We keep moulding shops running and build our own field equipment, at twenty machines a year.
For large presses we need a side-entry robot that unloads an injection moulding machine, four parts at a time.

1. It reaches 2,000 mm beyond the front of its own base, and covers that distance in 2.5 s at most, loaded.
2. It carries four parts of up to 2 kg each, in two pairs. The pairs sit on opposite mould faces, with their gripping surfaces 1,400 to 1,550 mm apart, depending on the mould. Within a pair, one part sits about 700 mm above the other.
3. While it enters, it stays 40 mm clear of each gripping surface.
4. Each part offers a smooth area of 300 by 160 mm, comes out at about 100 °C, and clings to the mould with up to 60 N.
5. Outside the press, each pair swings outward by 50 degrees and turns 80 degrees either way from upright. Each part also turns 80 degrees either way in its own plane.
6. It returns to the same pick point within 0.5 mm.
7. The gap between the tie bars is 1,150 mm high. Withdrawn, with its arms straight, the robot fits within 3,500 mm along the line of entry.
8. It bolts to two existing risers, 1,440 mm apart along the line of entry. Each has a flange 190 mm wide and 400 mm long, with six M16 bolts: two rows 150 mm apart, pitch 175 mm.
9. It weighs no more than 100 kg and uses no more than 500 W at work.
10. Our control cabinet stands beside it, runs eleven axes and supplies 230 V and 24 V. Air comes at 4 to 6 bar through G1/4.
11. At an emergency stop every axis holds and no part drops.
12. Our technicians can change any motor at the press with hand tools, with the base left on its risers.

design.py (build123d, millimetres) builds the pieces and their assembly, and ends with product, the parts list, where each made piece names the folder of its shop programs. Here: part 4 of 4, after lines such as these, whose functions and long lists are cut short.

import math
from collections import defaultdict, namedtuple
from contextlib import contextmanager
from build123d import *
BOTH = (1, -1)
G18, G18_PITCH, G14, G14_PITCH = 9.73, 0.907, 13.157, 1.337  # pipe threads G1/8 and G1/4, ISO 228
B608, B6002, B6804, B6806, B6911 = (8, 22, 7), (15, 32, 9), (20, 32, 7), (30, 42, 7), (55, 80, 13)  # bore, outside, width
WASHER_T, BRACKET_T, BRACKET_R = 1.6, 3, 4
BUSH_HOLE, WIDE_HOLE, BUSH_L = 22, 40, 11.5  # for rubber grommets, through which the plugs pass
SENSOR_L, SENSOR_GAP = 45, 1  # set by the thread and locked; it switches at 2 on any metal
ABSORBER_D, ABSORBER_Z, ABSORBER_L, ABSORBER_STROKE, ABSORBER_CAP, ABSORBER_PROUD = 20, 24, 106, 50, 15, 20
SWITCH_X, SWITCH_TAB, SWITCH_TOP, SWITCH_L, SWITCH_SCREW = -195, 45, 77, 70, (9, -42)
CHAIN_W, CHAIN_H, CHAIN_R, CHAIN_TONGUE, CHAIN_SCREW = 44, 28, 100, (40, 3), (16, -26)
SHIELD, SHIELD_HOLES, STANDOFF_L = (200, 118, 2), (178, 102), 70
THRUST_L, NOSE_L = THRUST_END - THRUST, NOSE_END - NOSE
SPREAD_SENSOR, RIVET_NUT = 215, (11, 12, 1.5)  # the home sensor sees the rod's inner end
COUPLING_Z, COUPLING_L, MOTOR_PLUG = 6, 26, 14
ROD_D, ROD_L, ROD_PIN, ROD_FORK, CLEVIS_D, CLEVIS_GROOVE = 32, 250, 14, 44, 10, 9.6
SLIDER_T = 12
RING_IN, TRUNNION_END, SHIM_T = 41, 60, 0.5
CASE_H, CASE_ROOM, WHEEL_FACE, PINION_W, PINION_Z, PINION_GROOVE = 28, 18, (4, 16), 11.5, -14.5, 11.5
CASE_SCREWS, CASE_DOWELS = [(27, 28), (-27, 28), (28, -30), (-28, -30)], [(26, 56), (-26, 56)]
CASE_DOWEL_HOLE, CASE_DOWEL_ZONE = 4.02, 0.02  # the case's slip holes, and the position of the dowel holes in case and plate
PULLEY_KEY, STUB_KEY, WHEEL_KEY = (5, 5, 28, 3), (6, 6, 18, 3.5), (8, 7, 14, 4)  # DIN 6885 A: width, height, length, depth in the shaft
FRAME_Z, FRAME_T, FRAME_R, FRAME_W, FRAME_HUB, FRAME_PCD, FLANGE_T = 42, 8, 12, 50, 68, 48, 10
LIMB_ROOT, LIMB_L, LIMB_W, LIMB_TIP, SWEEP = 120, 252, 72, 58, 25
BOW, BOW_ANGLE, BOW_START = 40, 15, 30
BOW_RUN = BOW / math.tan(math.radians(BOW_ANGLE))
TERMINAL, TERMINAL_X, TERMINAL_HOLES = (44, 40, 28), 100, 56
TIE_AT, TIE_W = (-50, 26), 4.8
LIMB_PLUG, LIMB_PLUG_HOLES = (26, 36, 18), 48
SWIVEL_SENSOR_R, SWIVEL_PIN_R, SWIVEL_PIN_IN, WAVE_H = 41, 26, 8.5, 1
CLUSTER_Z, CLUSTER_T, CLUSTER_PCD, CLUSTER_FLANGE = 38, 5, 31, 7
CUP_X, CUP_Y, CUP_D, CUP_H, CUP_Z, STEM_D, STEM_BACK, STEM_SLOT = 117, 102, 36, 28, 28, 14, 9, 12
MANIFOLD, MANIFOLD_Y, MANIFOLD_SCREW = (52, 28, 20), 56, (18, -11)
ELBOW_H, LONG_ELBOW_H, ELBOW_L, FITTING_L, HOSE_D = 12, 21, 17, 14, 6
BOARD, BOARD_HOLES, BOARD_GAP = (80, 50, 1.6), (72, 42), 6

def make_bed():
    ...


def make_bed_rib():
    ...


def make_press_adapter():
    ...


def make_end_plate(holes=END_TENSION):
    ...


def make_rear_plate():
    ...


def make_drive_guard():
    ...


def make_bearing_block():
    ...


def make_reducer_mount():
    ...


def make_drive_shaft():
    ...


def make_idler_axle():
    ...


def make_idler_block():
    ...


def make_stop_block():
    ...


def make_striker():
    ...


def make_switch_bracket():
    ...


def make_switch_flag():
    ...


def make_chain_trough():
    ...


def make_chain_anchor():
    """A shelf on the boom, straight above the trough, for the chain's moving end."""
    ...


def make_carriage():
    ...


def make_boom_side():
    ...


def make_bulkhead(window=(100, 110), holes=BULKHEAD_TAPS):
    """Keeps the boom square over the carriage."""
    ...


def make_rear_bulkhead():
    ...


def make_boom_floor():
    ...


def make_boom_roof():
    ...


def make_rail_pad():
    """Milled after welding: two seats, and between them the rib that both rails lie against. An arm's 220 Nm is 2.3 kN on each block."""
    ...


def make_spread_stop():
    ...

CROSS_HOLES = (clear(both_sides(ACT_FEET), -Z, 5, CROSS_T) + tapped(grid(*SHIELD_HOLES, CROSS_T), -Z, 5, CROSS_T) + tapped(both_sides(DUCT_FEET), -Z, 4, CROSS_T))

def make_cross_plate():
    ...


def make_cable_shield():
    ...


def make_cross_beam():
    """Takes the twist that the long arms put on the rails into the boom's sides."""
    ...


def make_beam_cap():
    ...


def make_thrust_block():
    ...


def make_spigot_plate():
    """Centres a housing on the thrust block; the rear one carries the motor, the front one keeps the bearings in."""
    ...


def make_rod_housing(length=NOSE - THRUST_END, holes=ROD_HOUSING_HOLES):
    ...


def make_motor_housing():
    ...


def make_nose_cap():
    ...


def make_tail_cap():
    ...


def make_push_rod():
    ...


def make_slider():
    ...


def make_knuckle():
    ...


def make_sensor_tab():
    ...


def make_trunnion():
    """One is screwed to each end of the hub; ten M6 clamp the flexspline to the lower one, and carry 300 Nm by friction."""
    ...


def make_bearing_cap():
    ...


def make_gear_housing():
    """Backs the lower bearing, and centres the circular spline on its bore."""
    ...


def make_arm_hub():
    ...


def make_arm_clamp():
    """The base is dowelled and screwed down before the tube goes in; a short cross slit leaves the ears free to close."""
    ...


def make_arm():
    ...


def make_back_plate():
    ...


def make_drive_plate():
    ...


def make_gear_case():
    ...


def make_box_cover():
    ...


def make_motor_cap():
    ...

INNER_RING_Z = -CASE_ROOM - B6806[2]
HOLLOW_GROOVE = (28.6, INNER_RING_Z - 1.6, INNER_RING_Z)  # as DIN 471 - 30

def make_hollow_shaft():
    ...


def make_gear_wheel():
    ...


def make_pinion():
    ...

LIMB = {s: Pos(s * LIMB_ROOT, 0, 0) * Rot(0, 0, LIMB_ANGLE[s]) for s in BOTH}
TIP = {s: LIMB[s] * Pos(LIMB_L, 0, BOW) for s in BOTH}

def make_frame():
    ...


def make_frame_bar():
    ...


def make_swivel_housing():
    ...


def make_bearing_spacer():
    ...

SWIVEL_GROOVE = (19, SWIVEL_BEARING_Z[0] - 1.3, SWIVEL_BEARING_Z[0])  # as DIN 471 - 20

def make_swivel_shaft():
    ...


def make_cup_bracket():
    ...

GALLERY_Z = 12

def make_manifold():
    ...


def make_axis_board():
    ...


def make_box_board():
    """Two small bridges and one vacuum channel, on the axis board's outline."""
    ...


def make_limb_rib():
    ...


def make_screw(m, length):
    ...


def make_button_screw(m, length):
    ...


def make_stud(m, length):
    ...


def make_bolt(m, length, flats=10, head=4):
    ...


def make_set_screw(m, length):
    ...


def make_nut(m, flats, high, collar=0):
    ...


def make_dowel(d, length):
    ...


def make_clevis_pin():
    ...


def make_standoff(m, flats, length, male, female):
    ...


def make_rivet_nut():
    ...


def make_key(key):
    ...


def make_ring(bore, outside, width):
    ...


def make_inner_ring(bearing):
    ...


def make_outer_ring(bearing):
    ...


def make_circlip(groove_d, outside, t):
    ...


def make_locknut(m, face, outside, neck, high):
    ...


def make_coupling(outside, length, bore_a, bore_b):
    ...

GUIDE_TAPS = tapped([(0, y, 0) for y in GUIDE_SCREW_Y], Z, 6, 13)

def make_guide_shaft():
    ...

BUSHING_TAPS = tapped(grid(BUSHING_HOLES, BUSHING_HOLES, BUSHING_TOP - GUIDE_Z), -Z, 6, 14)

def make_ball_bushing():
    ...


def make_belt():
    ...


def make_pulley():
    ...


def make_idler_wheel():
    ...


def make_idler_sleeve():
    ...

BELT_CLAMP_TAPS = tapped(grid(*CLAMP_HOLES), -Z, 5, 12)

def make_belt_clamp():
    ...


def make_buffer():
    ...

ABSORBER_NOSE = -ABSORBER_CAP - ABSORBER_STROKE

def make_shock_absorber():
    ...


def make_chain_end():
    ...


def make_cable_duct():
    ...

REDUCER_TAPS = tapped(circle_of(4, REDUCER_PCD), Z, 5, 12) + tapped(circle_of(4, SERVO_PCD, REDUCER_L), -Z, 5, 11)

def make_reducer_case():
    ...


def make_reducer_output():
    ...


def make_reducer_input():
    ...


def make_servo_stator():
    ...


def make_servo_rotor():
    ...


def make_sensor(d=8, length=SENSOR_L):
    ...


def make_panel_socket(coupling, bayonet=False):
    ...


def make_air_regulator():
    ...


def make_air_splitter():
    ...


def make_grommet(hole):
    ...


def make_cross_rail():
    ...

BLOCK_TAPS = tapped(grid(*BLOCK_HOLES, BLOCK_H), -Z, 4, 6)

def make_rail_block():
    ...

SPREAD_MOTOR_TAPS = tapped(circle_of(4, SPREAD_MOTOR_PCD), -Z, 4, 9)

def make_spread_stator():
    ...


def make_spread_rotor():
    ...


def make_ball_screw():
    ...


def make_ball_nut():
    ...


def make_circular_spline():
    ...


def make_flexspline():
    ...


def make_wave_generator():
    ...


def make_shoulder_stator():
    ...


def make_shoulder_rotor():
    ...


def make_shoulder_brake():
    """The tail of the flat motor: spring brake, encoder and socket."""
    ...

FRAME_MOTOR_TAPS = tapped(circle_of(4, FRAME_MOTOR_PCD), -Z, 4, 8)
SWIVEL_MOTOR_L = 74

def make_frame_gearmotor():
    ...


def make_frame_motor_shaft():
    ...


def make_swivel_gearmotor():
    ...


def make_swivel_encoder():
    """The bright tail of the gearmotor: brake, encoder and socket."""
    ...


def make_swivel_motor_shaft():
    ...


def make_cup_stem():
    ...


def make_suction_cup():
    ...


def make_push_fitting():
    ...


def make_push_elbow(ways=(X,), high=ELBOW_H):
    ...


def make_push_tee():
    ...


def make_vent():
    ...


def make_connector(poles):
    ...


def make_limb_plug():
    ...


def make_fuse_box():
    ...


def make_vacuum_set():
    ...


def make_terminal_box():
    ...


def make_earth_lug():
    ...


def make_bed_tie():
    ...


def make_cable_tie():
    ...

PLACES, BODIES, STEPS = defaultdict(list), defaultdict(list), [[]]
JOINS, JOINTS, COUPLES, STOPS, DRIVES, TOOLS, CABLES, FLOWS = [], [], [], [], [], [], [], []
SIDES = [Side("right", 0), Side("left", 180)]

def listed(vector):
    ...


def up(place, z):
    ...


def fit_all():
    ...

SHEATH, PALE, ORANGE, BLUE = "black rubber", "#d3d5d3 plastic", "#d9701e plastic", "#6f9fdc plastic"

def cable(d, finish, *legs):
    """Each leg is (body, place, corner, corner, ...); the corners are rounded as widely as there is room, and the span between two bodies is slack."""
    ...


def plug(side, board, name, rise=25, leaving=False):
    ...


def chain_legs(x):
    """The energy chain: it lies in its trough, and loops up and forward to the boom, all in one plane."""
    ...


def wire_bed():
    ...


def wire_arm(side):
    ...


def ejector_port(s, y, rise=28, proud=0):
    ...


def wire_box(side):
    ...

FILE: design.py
def wire_frame(side):
    arm, frame, u = f"{side.name} arm", f"{side.name} frame", side.up
    mid, (long, wide, high) = u * TERMINAL_X, TERMINAL
    inlet = lambda s: (frame, side.limb_plug[s], (-LIMB_PLUG[0] / 2 - 25, 0, 12), (-LIMB_PLUG[0] / 2, 0, 9))
    outlet = lambda s, y: (frame, side.limb_plug[s], (LIMB_PLUG[0] / 2 + 22, y, 9), (LIMB_PLUG[0] / 2, y, 7))
    cable(6, PALE, (frame, side.frame, (mid + u * long / 2, 0, -14), (mid + u * (long / 2 + 15), 2, -14)), inlet(u))
    cable(6, PALE, (frame, side.frame, (mid, wide / 2, -high / 2), (mid, 48, -high / 2), (u * 45, 42, 8), (-u * 90, 42, 8), (-u * 125, 42, -22)), inlet(-u))
    for s, limb in side.limbs.items():
        cluster, tip, bracket = f"{limb} cluster", side.frame * TIP[s], up(side.swivel[s], CLUSTER_Z)
        socket, low, gallery, tie = 13 - SWIVEL_MOTOR_L, -STEM_BACK - ELBOW_H, CLUSTER_T + GALLERY_Z, (TIE_AT[0], -s * TIE_AT[1], FRAME_T + 3.2)
        cable(6, PALE, plug(side, s, "swivel", 30, True), (arm, side.drive, (s * 4, -3.5, -72), (s * 4, -3.5, -25)),
              (frame, side.frame, (s * 4, -3.5, 0), (s * 4, -3.5, 44), (mid + s * 6, -58, 30), (mid + s * 6, -58, -high / 2), (mid + s * 6, -wide / 2, -high / 2)))
        cable(6, SHEATH, (frame, tip, (-24, 0, socket), (-70, 0, socket - 4)), outlet(s, s * 6))
        cable(3, PALE, (frame, tip, (SWIVEL_SENSOR_R, 0, CLUSTER_Z - SENSOR_GAP - SENSOR_L), (SWIVEL_SENSOR_R, 0, -24), (15, s * 36, -18), (-40, s * 30, -14)), outlet(s, -s * 8))
        slack, lead = ([(-33, -s * 58, 8), (-50, -s * 110, -10), (-105, -s * 104, 12)], 62) if s == u else ([(-32, -s * 45, 12), (-55, -s * 130, 6)], 140)
        cable(HOSE_D, BLUE, (arm, side.drive, *ejector_port(s, 0), (s * 32, 12, -82), (s * 4, 3.5, -62), (s * 4, 3.5, -25)),
              (frame, side.frame, (s * 4, 3.5, 0), (s * 4, 3.5, 44), (s * 70, -8, 32)), (frame, side.frame * LIMB[s], (BOW_START + 10, tie[1], 22)),
              (frame, tip, (BOW_START + BOW_RUN - LIMB_L, *tie[1:]), tie, *slack), (cluster, bracket, (-u * CUP_X, -lead, low - 8), (-u * CUP_X, -ELBOW_L, low)))
        for k in BOTH:
            cable(HOSE_D, BLUE, (cluster, bracket, (k * CUP_X, ELBOW_L, low), (k * CUP_X, 40, low), (k * (CUP_X - 8), 43, 12), (k * 64, MANIFOLD_Y, gallery),
                                 (k * (MANIFOLD[0] / 2 + FITTING_L), MANIFOLD_Y, gallery)))
        elbow = CLUSTER_T - LONG_ELBOW_H
        cable(HOSE_D, BLUE, (cluster, bracket, *[(u * x, y, z) for x, y, z in ((ELBOW_L, MANIFOLD_Y, elbow), (45, MANIFOLD_Y, elbow), (45, CUP_Y, low), (ELBOW_L, CUP_Y, low))]))


def wire_all():
    wire_bed()
    for s in BOTH:
        cable(CHAIN_H, "black plastic", *chain_legs(s * (CHAIN_W - CHAIN_H) / 2))
    for side in SIDES:
        wire_arm(side)
        wire_box(side)
        wire_frame(side)


# ================================================================ Parts list

AL, SHEET, STEEL, STAINLESS = "aluminium 6061-T6", "aluminium 5052-H32", "steel C45", "stainless steel 303"
YELLOW, BLACK, GREY, BRIGHT, DARK = "#e3a81f paint", "#1c1d1f paint", "#8b8e8d paint", "aluminium", "#303134 paint"
MADE = [
    (SHEET, BLACK, ["Bed", "Bed rib", "End plate", "Rear plate", "Drive guard", "Chain anchor", "Chain trough", "Frame", "Limb rib"]),
    (SHEET, YELLOW, ["Boom side", "Bulkhead", "Rear bulkhead", "Boom floor", "Boom roof", "Beam cap", "Cup bracket"]),
    (SHEET, GREY, ["Box cover"]),
    (SHEET, BRIGHT, ["Switch bracket", "Sensor tab", "Cable shield"]),
    (AL, YELLOW, ["Carriage", "Cross plate", "Cross beam", "Rail pad", "Manifold"]),
    (AL, GREY, ["Back plate", "Drive plate"]),
    (AL, DARK, ["Thrust block", "Swivel housing", "Stop block", "Striker", "Idler block"]),
    (AL, BRIGHT, ["Press adapter", "Bearing block", "Reducer mount", "Spigot plate", "Motor housing", "Rod housing", "Nose cap", "Tail cap", "Push rod", "Spread stop",
                  "Slider", "Knuckle", "Bearing cap", "Gear housing", "Arm hub", "Arm clamp", "Gear case", "Motor cap", "Frame bar", "Bearing spacer"]),
    (AL, "polished aluminium", ["Arm"]),
    ("aluminium 7075-T6", BRIGHT, ["Trunnion", "Hollow shaft"]),
    (STEEL, "blackened steel", ["Drive shaft", "Idler axle"]),
    ("alloy steel 42CrMo4", "blackened steel", ["Gear wheel", "Pinion"]),  # quenched and tempered bar, cut as sold
    (STAINLESS, "stainless steel", ["Swivel shaft"]),
    ("mild steel S235", "zinc steel", ["Switch flag"]),
    ("FR4", "green plastic", ["Axis board", "Box board"]),
]
STANDARDS = {"Screw": "ISO4762 {}", "Button screw": "ISO7380 {}", "Stud": "STUD {}", "Set screw": "ISO4026 {}", "Lock nut": "ISO10511 {}",
             "Bolt": "ISO4017 {}", "Washer": "ISO7089 {}", "Nut": "ISO4032 {}", "Thin nut": "ISO4035 {}x1", "Dowel": "ISO2338 {}", "Outer ring": "BEARING {}", "Inner ring": "BEARING {}"}


def inside(holes):
    return [{"male": False, "d": h.d, "pitch": h.pitch, "from": listed(h.at), "to": listed(h.at + h.along * h.depth)} for h in holes]


def thread(d, pitch, z0, z1, male=True):
    return [{"male": male, "d": d, "pitch": pitch, "from": [0, 0, z0], "to": [0, 0, z1]}]


def unit(name, *parts):
    """A bought unit; each of its parts is (piece, material, finish, grams[, threads])."""
    return {piece: {"bought": name, "material": material, "finish": finish, "grams": grams, **({"threads": threads[0]} if threads else {})}
            for piece, material, finish, grams, *threads in parts}


def parts_list():
    pieces = {name: {"folder": name.lower().replace(" ", "_"), "material": material, "finish": finish} for material, finish, names in MADE for name in names}
    for name in PLACES:
        kind, _, size = name.rpartition(" ")
        if kind in STANDARDS:
            pieces[name] = {"bought": STANDARDS[kind].format(size)}
    pieces["Thin nut M20"] = {"bought": "ISO4035 M20x1.5"}
    port, panel = thread(G18, G18_PITCH, 0, -6), thread(20, 1.5, 0, -9)
    for parts in (
        unit("hardened hollow guide shaft 25 on aluminium support rail, tapped from below, 2700 long", ("Guide shaft", "steel", "chrome", 9300, inside(GUIDE_TAPS))),
        unit("open self-aligning linear ball bushing unit 25, wiper-sealed, 3900 N", ("Ball bushing", "aluminium", BRIGHT, 420, inside(BUSHING_TAPS))),
        unit("toothed belt HTD 5M-30, polyurethane with steel cords, 5610 long", ("Belt", "TPU", "#e4e9e6 plastic", 690)),
        unit("toothed pulley HTD 30-5M-30, bore 15 with keyway", ("Pulley", "aluminium", BRIGHT, 165)),
        unit("toothed idler pulley HTD 30-5M-30 on two sealed ball bearings, bore 12", ("Idler wheel", "aluminium", BRIGHT, 150), ("Idler sleeve", "steel", "steel", 55)),
        unit("belt clamp plate HTD 5M-30", ("Belt clamp", "aluminium", BRIGHT, 145, inside(BELT_CLAMP_TAPS))),
        unit("self-compensating hydraulic shock absorber M20 x 1.5, 50 stroke, 60 J", ("Shock absorber", "steel", "nickel", 250, thread(ABSORBER_D, 1.5, ABSORBER_NOSE, ABSORBER_NOSE - ABSORBER_L))),
        unit("polyurethane buffer 30 x 20, 90 Shore A, 20 J, with M8 stud", ("Buffer", "TPU", "black rubber", 28, thread(8, 1.25, 0, -SLIDER_T))),
        unit("energy chain 32 x 21 inside, radius 100, 1500 long, with its two end brackets", ("Chain end", "PA6-GF30", "black plastic", 40)),
        unit("ribbed cable duct 36 x 25, 186 long", ("Cable duct", "PA6", "black plastic", 40)),
        unit("backlash-free jaw coupling 40 x 50 with clamp hubs, bores 14 and 15, 30 Nm", ("Slide coupling", "aluminium", BRIGHT, 140)),
        unit("beam coupling 20 x 26 with clamp hubs, bores 6 and 6.35", ("Spread coupling", "aluminium", BRIGHT, 19)),
        unit("planetary reducer size 60, 7:1", ("Reducer case", "steel", BRIGHT, 620, inside(REDUCER_TAPS)), ("Reducer output", "steel", "steel", 310), ("Reducer input", "steel", "steel", 70)),
        unit("servo motor 230 V 400 W, 1.27 Nm, 60 flange, with absolute encoder, 24 V brake and thermal protector", ("Servo stator", "steel", BLACK, 1300), ("Servo rotor", "steel", "steel", 400)),
        unit("inductive proximity sensor M12 x 70, 4 mm, 24 V", ("Slide switch", "brass", "nickel", 35, thread(12, 1, 0, 5 - SWITCH_L))),
        unit("inductive proximity sensor M8 x 45, all-metal (factor 1), 2 mm, 24 V NPN", ("Home sensor", "brass", "nickel", 12, thread(8, 1, 0, 5 - SENSOR_L))),
        unit("panel socket M12, A-coded, 5 poles, 30 V, rear thread M20", ("Sensor socket", "brass", "nickel", 35, panel)),
        unit("panel socket M17, signal insert, 12 poles, 60 V, rear thread M20", ("Encoder socket", "brass", "nickel", 55, panel)),
        unit("panel socket M23, power insert with leading earth pin, 630 V 28 A, rear thread M20, closed back with cable gland", ("Power socket", "brass", "nickel", 85, panel)),
        unit("bayonet panel socket, 2 poles 35 A and 6 poles 5 A, 50 V, rear thread M20, closed back with cable gland", ("Bus socket", "aluminium", "nickel", 55, panel)),
        unit("filter regulator G1/4, 0 to 8 bar, with bulkhead outlet", ("Air regulator", "aluminium", BRIGHT, 190, thread(20, 1.5, 0, -8) + thread(G14, G14_PITCH, 47, 36, False))),
        unit("push-in distributor, 8 mm to 2 x 6 mm", ("Air splitter", "PBT", "black plastic", 18)),
        unit("sealed terminal box, two leads of 12 poles, 24 V 3 A", ("Terminal box", "PA6", "black plastic", 35)),
        unit("sealed keyed plug and socket, 12 poles, 24 V 3 A", ("Limb plug", "PA6", "#8fc98a plastic", 16)),
        unit("fused distributor 24 V 30 A with bus and two control rails; fuses 7.5 A, 10 A and 10 A", ("Fuse box", "PA6", "black plastic", 90)),
        unit("sintered silencer G1/8", ("Vent", "brass", "nickel", 7, thread(G18, G18_PITCH, 0, -5))),
        unit("blind rivet nut M8 x 1, flat head", ("Rivet nut", "steel", "zinc steel", 5, thread(8, 1, RIVET_NUT[2], -RIVET_NUT[1], False))),
        unit("gland lock nut M20 x 1.5", ("Panel nut", "brass", "nickel", 5, thread(20, 1.5, 0, 3, False))),
        unit("toothed earth ring terminal, 4 mm2, hole 6.4", ("Earth lug", "copper", "tin", 2)),
        unit("cable tie 3.6 x 140", ("Bed tie", "PA6", "black plastic", 0.5)),
        unit("shim rings 72 x 80, 0.1 to 1 as needed", ("Bearing shim", "steel", "steel", 4)),
        unit("wave spring washer 27 x 31.6, 60 N at 1 high", ("Wave washer", "spring steel", "blackened steel", 0.7)),
        unit("cable tie 4.8 x 200", ("Cable tie", "PA6", "white plastic", 1.2)),
        unit("push-in rubber grommet for a 22 hole", ("Grommet", "rubber EPDM", "black rubber", 1.4)),
        unit("push-in rubber grommet for a 40 hole", ("Wide grommet", "rubber EPDM", "black rubber", 3)),
        unit("profile rail size 15, black-coated, 320 long, with sealed low blocks of 11.4 kN", ("Cross rail", "steel", "blackened steel", 460), ("Rail block", "steel", "steel", 140, inside(BLOCK_TAPS))),
        unit("DC servo motor 24 V 70 W, 0.22 Nm, with encoder and spring brake 0.4 Nm", ("Spread stator", "steel", BLACK, 580, inside(SPREAD_MOTOR_TAPS)), ("Spread rotor", "steel", "steel", 190)),
        unit("ball screw 12 x 4 with machined end and nut with M20 nose", ("Ball screw", "steel", "steel", 185, thread(8, 1, 34.5, 47)), ("Ball nut", "steel", "steel", 95, thread(20, 1, 0, 10))),
        unit("bearing locknut M8 x 1", ("Locknut M8", "steel", "blackened steel", 8, thread(8, 1, 0, 10, False))),
        unit("steel-backed PTFE plain bush 32 x 36 x 20", ("Rod bush", "steel", "steel", 30)),
        unit("sealed ball bearing 6911", ("Outer ring 6911", "steel", "steel", 115), ("Inner ring 6911", "steel", "steel", 70)),
        unit("sealed ball bearing 6806", ("Outer ring 6806", "steel", "steel", 16), ("Inner ring 6806", "steel", "steel", 9)),
        unit("flat strain wave gear set size 32, 160:1, 96 Nm, 261 Nm peak", ("Circular spline", "steel", "steel", 270), ("Flexspline", "steel", "steel", 90), ("Wave generator", "steel", "steel", 150)),
        unit("flat DC servo motor 24 V 100 W, 0.6 Nm, with index encoder and spring brake 1.5 Nm", ("Shoulder stator", "steel", BRIGHT, 540), ("Shoulder rotor", "steel", "steel", 280), ("Shoulder brake", "steel", BRIGHT, 260)),
        unit("planetary gear motor 24 V 50 W, 50:1, with index encoder and brake", ("Frame gearmotor", "steel", BLACK, 680, inside(FRAME_MOTOR_TAPS)), ("Frame motor shaft", "steel", "steel", 120)),
        unit("planetary gear motor 24 V 20 W, 200:1, with encoder and brake", ("Swivel gearmotor", "steel", "#38393c paint", 340), ("Swivel motor shaft", "steel", "steel", 85), ("Swivel encoder", "aluminium", BRIGHT, 70)),
        unit("vacuum ejector set 24 V 2 W, 4 to 6 bar, with filter, check valve, blow-off valve and vacuum switch", ("Vacuum set", "PBT", "light grey plastic", 95)),
        unit("barbed suction cup stem M14 x 1, port G1/8", ("Cup stem", "brass", "nickel", 36, thread(STEM_D, 1, -STEM_BACK, 18) + thread(G18, G18_PITCH, -STEM_BACK, 8 - STEM_BACK, False))),
        unit("bellows suction cup 36, heat-resistant", ("Suction cup", "silicone", "#8a4540 rubber", 8)),
        unit("push-in fitting G1/8, 6 mm", ("Push fitting", "brass", "nickel", 11, port)),
        unit("push-in swivel elbow G1/8, 6 mm", ("Push elbow", "brass", "nickel", 16, port)),
        unit("push-in swivel tee G1/8, 6 mm", ("Push tee", "brass", "nickel", 20, port)),
        unit("push-in long swivel elbow G1/8, 6 mm", ("Long elbow", "brass", "nickel", 23, port)),
        unit("latched plug and header, 2 x 4 poles, 3 mm, 8.5 A a pole", ("Bus connector", "PA6", "black plastic", 3)),
        unit("latched plug and header, 2 x 6 poles, 3 mm, 8.5 A a pole", ("Motor connector", "PA6", "black plastic", 4)),
        unit("parallel key DIN 6885 A 5 x 5 x 28", ("Key 5x5x28", "steel", "steel", 5)),
        unit("parallel key DIN 6885 A 8 x 7 x 14", ("Key 8x7x14", "steel", "steel", 5)),
        unit("spiral retaining ring without lugs, for a shaft of 30", ("Spiral ring 30", "spring steel", "blackened steel", 3)),
        unit("clevis pin 10 x 32 with head and groove", ("Clevis pin", "steel", "zinc steel", 25)),
        unit("hexagon standoff M5 x 70, male and female", ("Standoff", "aluminium", BRIGHT, 10, thread(5, 0.8, 0, -7) + thread(5, 0.8, STANDOFF_L, STANDOFF_L - 10, False))),
        unit("circlip DIN 471 10 x 1", ("Circlip 10", "spring steel", "blackened steel", 0.4)),
        unit("circlip DIN 471 12 x 1", ("Circlip 12", "spring steel", "blackened steel", 0.5)),
        unit("spiral retaining ring without lugs, for a shaft of 20", ("Spiral ring 20", "spring steel", "blackened steel", 1.4)),
        unit("hexagon standoff M3 x 6, male and female", ("Board standoff", "brass", "nickel", 1.3, thread(3, 0.5, 0, -6) + thread(3, 0.5, BOARD_GAP, BOARD_GAP - 5, False))),
    ):
        pieces.update(parts)
    for clip in ("Spiral ring 30", "Spiral ring 20", "Circlip 12", "Circlip 10", "Cable tie", "Bed tie"):
        pieces[clip]["flexible"] = True
    pieces["Cross plate"]["threads"] = inside([h for h in CROSS_HOLES if h.kind == "tap"])
    return pieces


def dowelled(seat_z, hole_z):
    """Drive plate and gear case: the dowel holes are reamed in the set-up that bores the bearing's seat."""
    joint_face, holes = [0, -35, 0], [[x, y, hole_z] for x, y in CASE_DOWELS]
    return {"general": "ISO 2768-mK", "datums": [joint_face, [0, 0, seat_z], holes[0]],
            "features": [{"at": hole, "size": "H7", "position": CASE_DOWEL_ZONE} for hole in holes]}


def both(joint_name, value, mirrored=False):
    return {f"{side.name} {joint_name}": value * (side.up if mirrored else 1) for side in SIDES}


def copies(name, piece):
    return [place * piece for place in PLACES[name]]


if __name__ == "__main__":
    fit_all()
    wire_all()
    assembly = Compound(children=[
        *copies("Bed", make_bed()),  # Bed
        *copies("Bed rib", make_bed_rib()),  # Bed rib
        *copies("Press adapter", make_press_adapter()),  # Press adapter
        *copies("Screw M8x20", make_screw(8, 20)),  # Screw M8x20
        *copies("Guide shaft", make_guide_shaft()),  # Guide shaft
        *copies("Screw M6x35", make_screw(6, 35)),  # Screw M6x35
        *copies("Screw M6x16", make_screw(6, 16)),  # Screw M6x16
        *copies("Carriage", make_carriage()),  # Carriage
        *copies("Boom side", make_boom_side()),  # Boom side
        *copies("Bulkhead", make_bulkhead()),  # Bulkhead
        *copies("Rear bulkhead", make_rear_bulkhead()),  # Rear bulkhead
        *copies("Boom floor", make_boom_floor()),  # Boom floor
        *copies("Cross plate", make_cross_plate()),  # Cross plate
        *copies("Cross beam", make_cross_beam()),  # Cross beam
        *copies("Beam cap", make_beam_cap()),  # Beam cap
        *copies("Rail pad", make_rail_pad()),  # Rail pad
        *copies("Wide grommet", make_grommet(WIDE_HOLE)),  # Wide grommet
        *copies("Ball bushing", make_ball_bushing()),  # Ball bushing
        *copies("Striker", make_striker()),  # Striker
        *copies("Screw M6x20", make_screw(6, 20)),  # Screw M6x20
        *copies("Air splitter", make_air_splitter()),  # Air splitter
        *copies("Screw M4x25", make_screw(4, 25)),  # Screw M4x25
        *copies("Lock nut M4", make_nut(4, 7, 3.2, 1.8)),  # Lock nut M4
        *copies("Switch flag", make_switch_flag()),  # Switch flag
        *copies("Screw M5x16", make_screw(5, 16)),  # Screw M5x16
        *copies("Lock nut M5", make_nut(5, 8, 4.7, 1.5)),  # Lock nut M5
        *copies("Chain anchor", make_chain_anchor()),  # Chain anchor
        *copies("Stop block", make_stop_block()),  # Stop block
        *copies("Shock absorber", make_shock_absorber()),  # Shock absorber
        *copies("Thin nut M20", make_nut(20, 30, 10)),  # Thin nut M20
        *copies("Drive shaft", make_drive_shaft()),  # Drive shaft
        *copies("Key 5x5x28", make_key(PULLEY_KEY)),  # Key 5x5x28
        *copies("Pulley", make_pulley()),  # Pulley
        *copies("Outer ring 6002", make_outer_ring(B6002)),  # Outer ring 6002
        *copies("Inner ring 6002", make_inner_ring(B6002)),  # Inner ring 6002
        *copies("Bearing block", make_bearing_block()),  # Bearing block
        *copies("Slide coupling", make_coupling(40, 50, 15, 14)),  # Slide coupling
        *copies("Reducer mount", make_reducer_mount()),  # Reducer mount
        *copies("Reducer case", make_reducer_case()),  # Reducer case
        *copies("Reducer output", make_reducer_output()),  # Reducer output
        *copies("Reducer input", make_reducer_input()),  # Reducer input
        *copies("Screw M5x25", make_screw(5, 25)),  # Screw M5x25
        *copies("Servo stator", make_servo_stator()),  # Servo stator
        *copies("Servo rotor", make_servo_rotor()),  # Servo rotor
        *copies("Idler axle", make_idler_axle()),  # Idler axle
        *copies("Idler sleeve", make_idler_sleeve()),  # Idler sleeve
        *copies("Idler wheel", make_idler_wheel()),  # Idler wheel
        *copies("Idler block", make_idler_block()),  # Idler block
        *copies("Set screw M5x8", make_set_screw(5, 8)),  # Set screw M5x8
        *copies("Washer M6", make_ring(6.4, 12, WASHER_T)),  # Washer M6
        *copies("Belt clamp", make_belt_clamp()),  # Belt clamp
        *copies("Belt", make_belt()),  # Belt
        *copies("Screw M5x20", make_screw(5, 20)),  # Screw M5x20
        *copies("End plate", make_end_plate()),  # End plate
        *copies("Rear plate", make_rear_plate()),  # Rear plate
        *copies("Lock nut M6", make_nut(6, 10, 5.2, 1.8)),  # Lock nut M6
        *copies("Nut M6", make_nut(6, 10, 5.2)),  # Nut M6
        *copies("Bolt M6x80", make_bolt(6, 80)),  # Bolt M6x80
        *copies("Earth lug", make_earth_lug()),  # Earth lug
        *copies("Sensor socket", make_panel_socket(12)),  # Sensor socket
        *copies("Encoder socket", make_panel_socket(17)),  # Encoder socket
        *copies("Power socket", make_panel_socket(23)),  # Power socket
        *copies("Bus socket", make_panel_socket(26, bayonet=True)),  # Bus socket
        *copies("Air regulator", make_air_regulator()),  # Air regulator
        *copies("Panel nut", make_nut(20, 24, 3)),  # Panel nut
        *copies("Bed tie", make_bed_tie()),  # Bed tie
        *copies("Switch bracket", make_switch_bracket()),  # Switch bracket
        *copies("Slide switch", make_sensor(12, SWITCH_L)),  # Slide switch
        *copies("Thin nut M12", make_nut(12, 18, 6)),  # Thin nut M12
        *copies("Chain trough", make_chain_trough()),  # Chain trough
        *copies("Stud M4x12", make_stud(4, 12)),  # Stud M4x12
        *copies("Chain end", make_chain_end()),  # Chain end
        *copies("Thrust block", make_thrust_block()),  # Thrust block
        *copies("Outer ring 608", make_outer_ring(B608)),  # Outer ring 608
        *copies("Inner ring 608", make_inner_ring(B608)),  # Inner ring 608
        *copies("Spigot plate", make_spigot_plate()),  # Spigot plate
        *copies("Screw M4x12", make_screw(4, 12)),  # Screw M4x12
        *copies("Ball screw", make_ball_screw()),  # Ball screw
        *copies("Locknut M8", make_locknut(8, 12, 16, 5, 10)),  # Locknut M8
        *copies("Spread coupling", make_coupling(20, COUPLING_L, 6, 6.35)),  # Spread coupling
        *copies("Spread stator", make_spread_stator()),  # Spread stator
        *copies("Spread rotor", make_spread_rotor()),  # Spread rotor
        *copies("Ball nut", make_ball_nut()),  # Ball nut
        *copies("Push rod", make_push_rod()),  # Push rod
        *copies("Screw M5x80", make_screw(5, 80)),  # Screw M5x80
        *copies("Motor housing", make_motor_housing()),  # Motor housing
        *copies("Grommet", make_grommet(BUSH_HOLE)),  # Grommet
        *copies("Tail cap", make_tail_cap()),  # Tail cap
        *copies("Screw M5x60", make_screw(5, 60)),  # Screw M5x60
        *copies("Rod housing", make_rod_housing()),  # Rod housing
        *copies("Rivet nut", make_rivet_nut()),  # Rivet nut
        *copies("Home sensor", make_sensor()),  # Home sensor
        *copies("Thin nut M8", make_nut(8, 13, 4)),  # Thin nut M8
        *copies("Nose cap", make_nose_cap()),  # Nose cap
        *copies("Rod bush", make_ring(ROD_D + 0.1, ROD_D + 4.06, NOSE_L)),  # Rod bush
        *copies("Cross rail", make_cross_rail()),  # Cross rail
        *copies("Screw M4x16", make_screw(4, 16)),  # Screw M4x16
        *copies("Cable duct", make_cable_duct()),  # Cable duct
        *copies("Button screw M4x8", make_button_screw(4, 8)),  # Button screw M4x8
        *copies("Fuse box", make_fuse_box()),  # Fuse box
        *copies("Board standoff", make_standoff(3, 5.5, BOARD_GAP, 6, 5)),  # Board standoff
        *copies("Axis board", make_axis_board()),  # Axis board
        *copies("Bus connector", make_connector(8)),  # Bus connector
        *copies("Motor connector", make_connector(12)),  # Motor connector
        *copies("Screw M3x6", make_screw(3, 6)),  # Screw M3x6
        *copies("Spread stop", make_spread_stop()),  # Spread stop
        *copies("Slider", make_slider()),  # Slider
        *copies("Rail block", make_rail_block()),  # Rail block
        *copies("Dowel 6x16", make_dowel(6, 16)),  # Dowel 6x16
        *copies("Knuckle", make_knuckle()),  # Knuckle
        *copies("Screw M6x25", make_screw(6, 25)),  # Screw M6x25
        *copies("Buffer", make_buffer()),  # Buffer
        *copies("Arm hub", make_arm_hub()),  # Arm hub
        *copies("Dowel 8x16", make_dowel(8, 16)),  # Dowel 8x16
        *copies("Trunnion", make_trunnion()),  # Trunnion
        *copies("Outer ring 6911", make_outer_ring(B6911)),  # Outer ring 6911
        *copies("Inner ring 6911", make_inner_ring(B6911)),  # Inner ring 6911
        *copies("Gear housing", make_gear_housing()),  # Gear housing
        *copies("Circular spline", make_circular_spline()),  # Circular spline
        *copies("Flexspline", make_flexspline()),  # Flexspline
        *copies("Screw M6x40", make_screw(6, 40)),  # Screw M6x40
        *copies("Shoulder stator", make_shoulder_stator()),  # Shoulder stator
        *copies("Shoulder rotor", make_shoulder_rotor()),  # Shoulder rotor
        *copies("Shoulder brake", make_shoulder_brake()),  # Shoulder brake
        *copies("Wave generator", make_wave_generator()),  # Wave generator
        *copies("Circlip 12", make_circlip(PINION_GROOVE, 15.2, 1)),  # Circlip 12
        *copies("Screw M4x40", make_screw(4, 40)),  # Screw M4x40
        *copies("Bearing shim", make_ring(72, B6911[1] - 0.1, SHIM_T)),  # Bearing shim
        *copies("Bearing cap", make_bearing_cap()),  # Bearing cap
        *copies("Button screw M4x12", make_button_screw(4, 12)),  # Button screw M4x12
        *copies("Sensor tab", make_sensor_tab()),  # Sensor tab
        *copies("Clevis pin", make_clevis_pin()),  # Clevis pin
        *copies("Circlip 10", make_circlip(CLEVIS_GROOVE, 13.2, 1)),  # Circlip 10
        *copies("Dowel 4x12", make_dowel(4, 12)),  # Dowel 4x12
        *copies("Arm clamp", make_arm_clamp()),  # Arm clamp
        *copies("Arm", make_arm()),  # Arm
        *copies("Back plate", make_back_plate()),  # Back plate
        *copies("Dowel 6x10", make_dowel(6, 10)),  # Dowel 6x10
        *copies("Screw M8x40", make_screw(8, 40)),  # Screw M8x40
        *copies("Lock nut M8", make_nut(8, 13, 6.8, 2.4)),  # Lock nut M8
        *copies("Box board", make_box_board()),  # Box board
        *copies("Drive plate", make_drive_plate()),  # Drive plate
        *copies("Outer ring 6806", make_outer_ring(B6806)),  # Outer ring 6806
        *copies("Inner ring 6806", make_inner_ring(B6806)),  # Inner ring 6806
        *copies("Hollow shaft", make_hollow_shaft()),  # Hollow shaft
        *copies("Key 8x7x14", make_key(WHEEL_KEY)),  # Key 8x7x14
        *copies("Gear wheel", make_gear_wheel()),  # Gear wheel
        *copies("Gear case", make_gear_case()),  # Gear case
        *copies("Frame gearmotor", make_frame_gearmotor()),  # Frame gearmotor
        *copies("Frame motor shaft", make_frame_motor_shaft()),  # Frame motor shaft
        *copies("Button screw M4x16", make_button_screw(4, 16)),  # Button screw M4x16
        *copies("Pinion", make_pinion()),  # Pinion
        *copies("Screw M4x35", make_screw(4, 35)),  # Screw M4x35
        *copies("Spiral ring 30", make_circlip(HOLLOW_GROOVE[0], 33.8, 1.5)),  # Spiral ring 30
        *copies("Dowel 12x30", make_dowel(12, 30)),  # Dowel 12x30
        *copies("Vacuum set", make_vacuum_set()),  # Vacuum set
        *copies("Box cover", make_box_cover()),  # Box cover
        *copies("Motor cap", make_motor_cap()),  # Motor cap
        *copies("Vent", make_vent()),  # Vent
        *copies("Frame", make_frame()),  # Frame
        *copies("Limb rib", make_limb_rib()),  # Limb rib
        *copies("Terminal box", make_terminal_box()),  # Terminal box
        *copies("Screw M3x10", make_screw(3, 10)),  # Screw M3x10

        *copies("Cable tie", make_cable_tie()),  # Cable tie
        *copies("Limb plug", make_limb_plug()),  # Limb plug
        *copies("Frame bar", make_frame_bar()),  # Frame bar
        *copies("Screw M6x14", make_screw(6, 14)),  # Screw M6x14
        *copies("Swivel housing", make_swivel_housing()),  # Swivel housing
        *copies("Outer ring 6804", make_outer_ring(B6804)),  # Outer ring 6804
        *copies("Inner ring 6804", make_inner_ring(B6804)),  # Inner ring 6804
        *copies("Bearing spacer", make_bearing_spacer()),  # Bearing spacer
        *copies("Swivel shaft", make_swivel_shaft()),  # Swivel shaft
        *copies("Wave washer", make_ring(27, 31.6, WAVE_H)),  # Wave washer
        *copies("Spiral ring 20", make_circlip(SWIVEL_GROOVE[0], 23.8, 1.2)),  # Spiral ring 20
        *copies("Swivel gearmotor", make_swivel_gearmotor()),  # Swivel gearmotor
        *copies("Swivel motor shaft", make_swivel_motor_shaft()),  # Swivel motor shaft
        *copies("Swivel encoder", make_swivel_encoder()),  # Swivel encoder
        *copies("Screw M4x20", make_screw(4, 20)),  # Screw M4x20
        *copies("Cup bracket", make_cup_bracket()),  # Cup bracket
        *copies("Manifold", make_manifold()),  # Manifold
        *copies("Screw M3x25", make_screw(3, 25)),  # Screw M3x25
        *copies("Push fitting", make_push_fitting()),  # Push fitting
        *copies("Long elbow", make_push_elbow(high=LONG_ELBOW_H)),  # Long elbow
        *copies("Cup stem", make_cup_stem()),  # Cup stem
        *copies("Thin nut M14", make_nut(14, 21, 7)),  # Thin nut M14
        *copies("Push elbow", make_push_elbow()),  # Push elbow
        *copies("Suction cup", make_suction_cup()),  # Suction cup
        *copies("Push tee", make_push_tee()),  # Push tee
        *copies("Boom roof", make_boom_roof()),  # Boom roof
        *copies("Standoff", make_standoff(5, 8, STANDOFF_L, 7, 10)),  # Standoff
        *copies("Drive guard", make_drive_guard()),  # Drive guard
        *copies("Cable shield", make_cable_shield()),  # Cable shield
        *copies("Button screw M5x8", make_button_screw(5, 8)),  # Button screw M5x8
    ])

    product = {
        "name": "Eleven-axis unloading robot for injection moulding machines",
        "yearly": 20,
        "pieces": parts_list(),
        "bodies": dict(BODIES),
        "joins": JOINS,
        "joints": JOINTS,
        "stops": STOPS,
        "couples": COUPLES,
        "drives": DRIVES,
        "tools": TOOLS,
        # Supply rails, all from the cabinet (controller, EUROMAP 67, servo amplifier, two-channel stop relay), which is left out:
        #   servo    230 V, 2.8 A, to which its amplifier is set to hold it, behind a 6 A breaker, and its 24 V brake: Power socket, orange cable. Encoder: Encoder socket.
        #   earth    the Power socket's leading pin: one wire to the stud through rear plate and bed, and a core of the orange cable to the servo.
        #   drives   24 V, 50 A, with a brake chopper, fused 25 A a side: the Bus sockets. All five motors of a side at once take 22 A.
        #   release  24 V, fused 3 A a side: the Bus sockets. It alone feeds the ten brakes and lets the bridges switch, and each board reads it.
        #   logic    24 V, fused 1 A a side: the Bus sockets. It stays on at a stop, for boards, encoders, sensors and the vacuum valves.
        #   air      4 to 6 bar: regulator, chain, distributor in the boom, one hose through each arm to its two vacuum sets.
        # The stop relay cuts servo, drives and release, so that all eleven spring brakes close, whatever the software does.
        # A switch on the gate of the press's fence has one contact in each of the relay's two channels.
        # One hybrid cable a side (drives and 0 V at 4 mm2, release, logic, RS-485) runs through the chain to that side's fuse box. From there one
        # lead of 1.5 mm2 goes to each axis board (spread 7.5 A, shoulder 10 A), and one through the arm to the two box boards (10 A).
        # Drive current takes two poles of each plug. Peaks: spread 5.5 A, shoulder 9 A, frame 3.9 A, swivel 1.7 A; each bridge chops in hardware.
        # An axis board works its motor, brake and index encoder by J2, and reads its home sensor on J3; zero is the first index past the sensor's edge.
        # Each box board works one vacuum set (J6) and one swivel with its brake, encoder and home sensor (J5: hollow shaft, terminal box, limb plug).
        # One of the two also works the frame (J4) and reads its home sensor (J3).
        # The slide's two limit switches and its home switch end at the Sensor socket.
        "cables": CABLES,
        "order": STEPS[0],
        "show": [
            {"move": {**both("spread", -50), "slide": 1300}, "seconds": 2},
            {"move": both("spread", 30), "seconds": 0.6},
            {"move": both("spread", -50), "seconds": 0.6},
            {"move": {"slide": 0}, "seconds": 2},
            {"move": {**both("shoulder", 35), **both("frame", 80, True), **both("upper swivel", -70, True), **both("lower swivel", 70, True)}, "seconds": 2},
            {"move": {drive["joint"]: 0 for drive in DRIVES}, "seconds": 2},
        ],
        "carries": [{"on": [tool["on"]], "newtons": 20} for tool in TOOLS],
        "tolerances": {"Drive plate": dowelled(B6806[2] / 2, 3), "Gear case": dowelled(INNER_RING_Z + B6806[2] / 2, -3)},
        "stands": False,
        "mounted": ["Press adapter-1", "Press adapter-2"],
        "spec": {"grams": 100000, "watts": 500, "flows": FLOWS},
    }
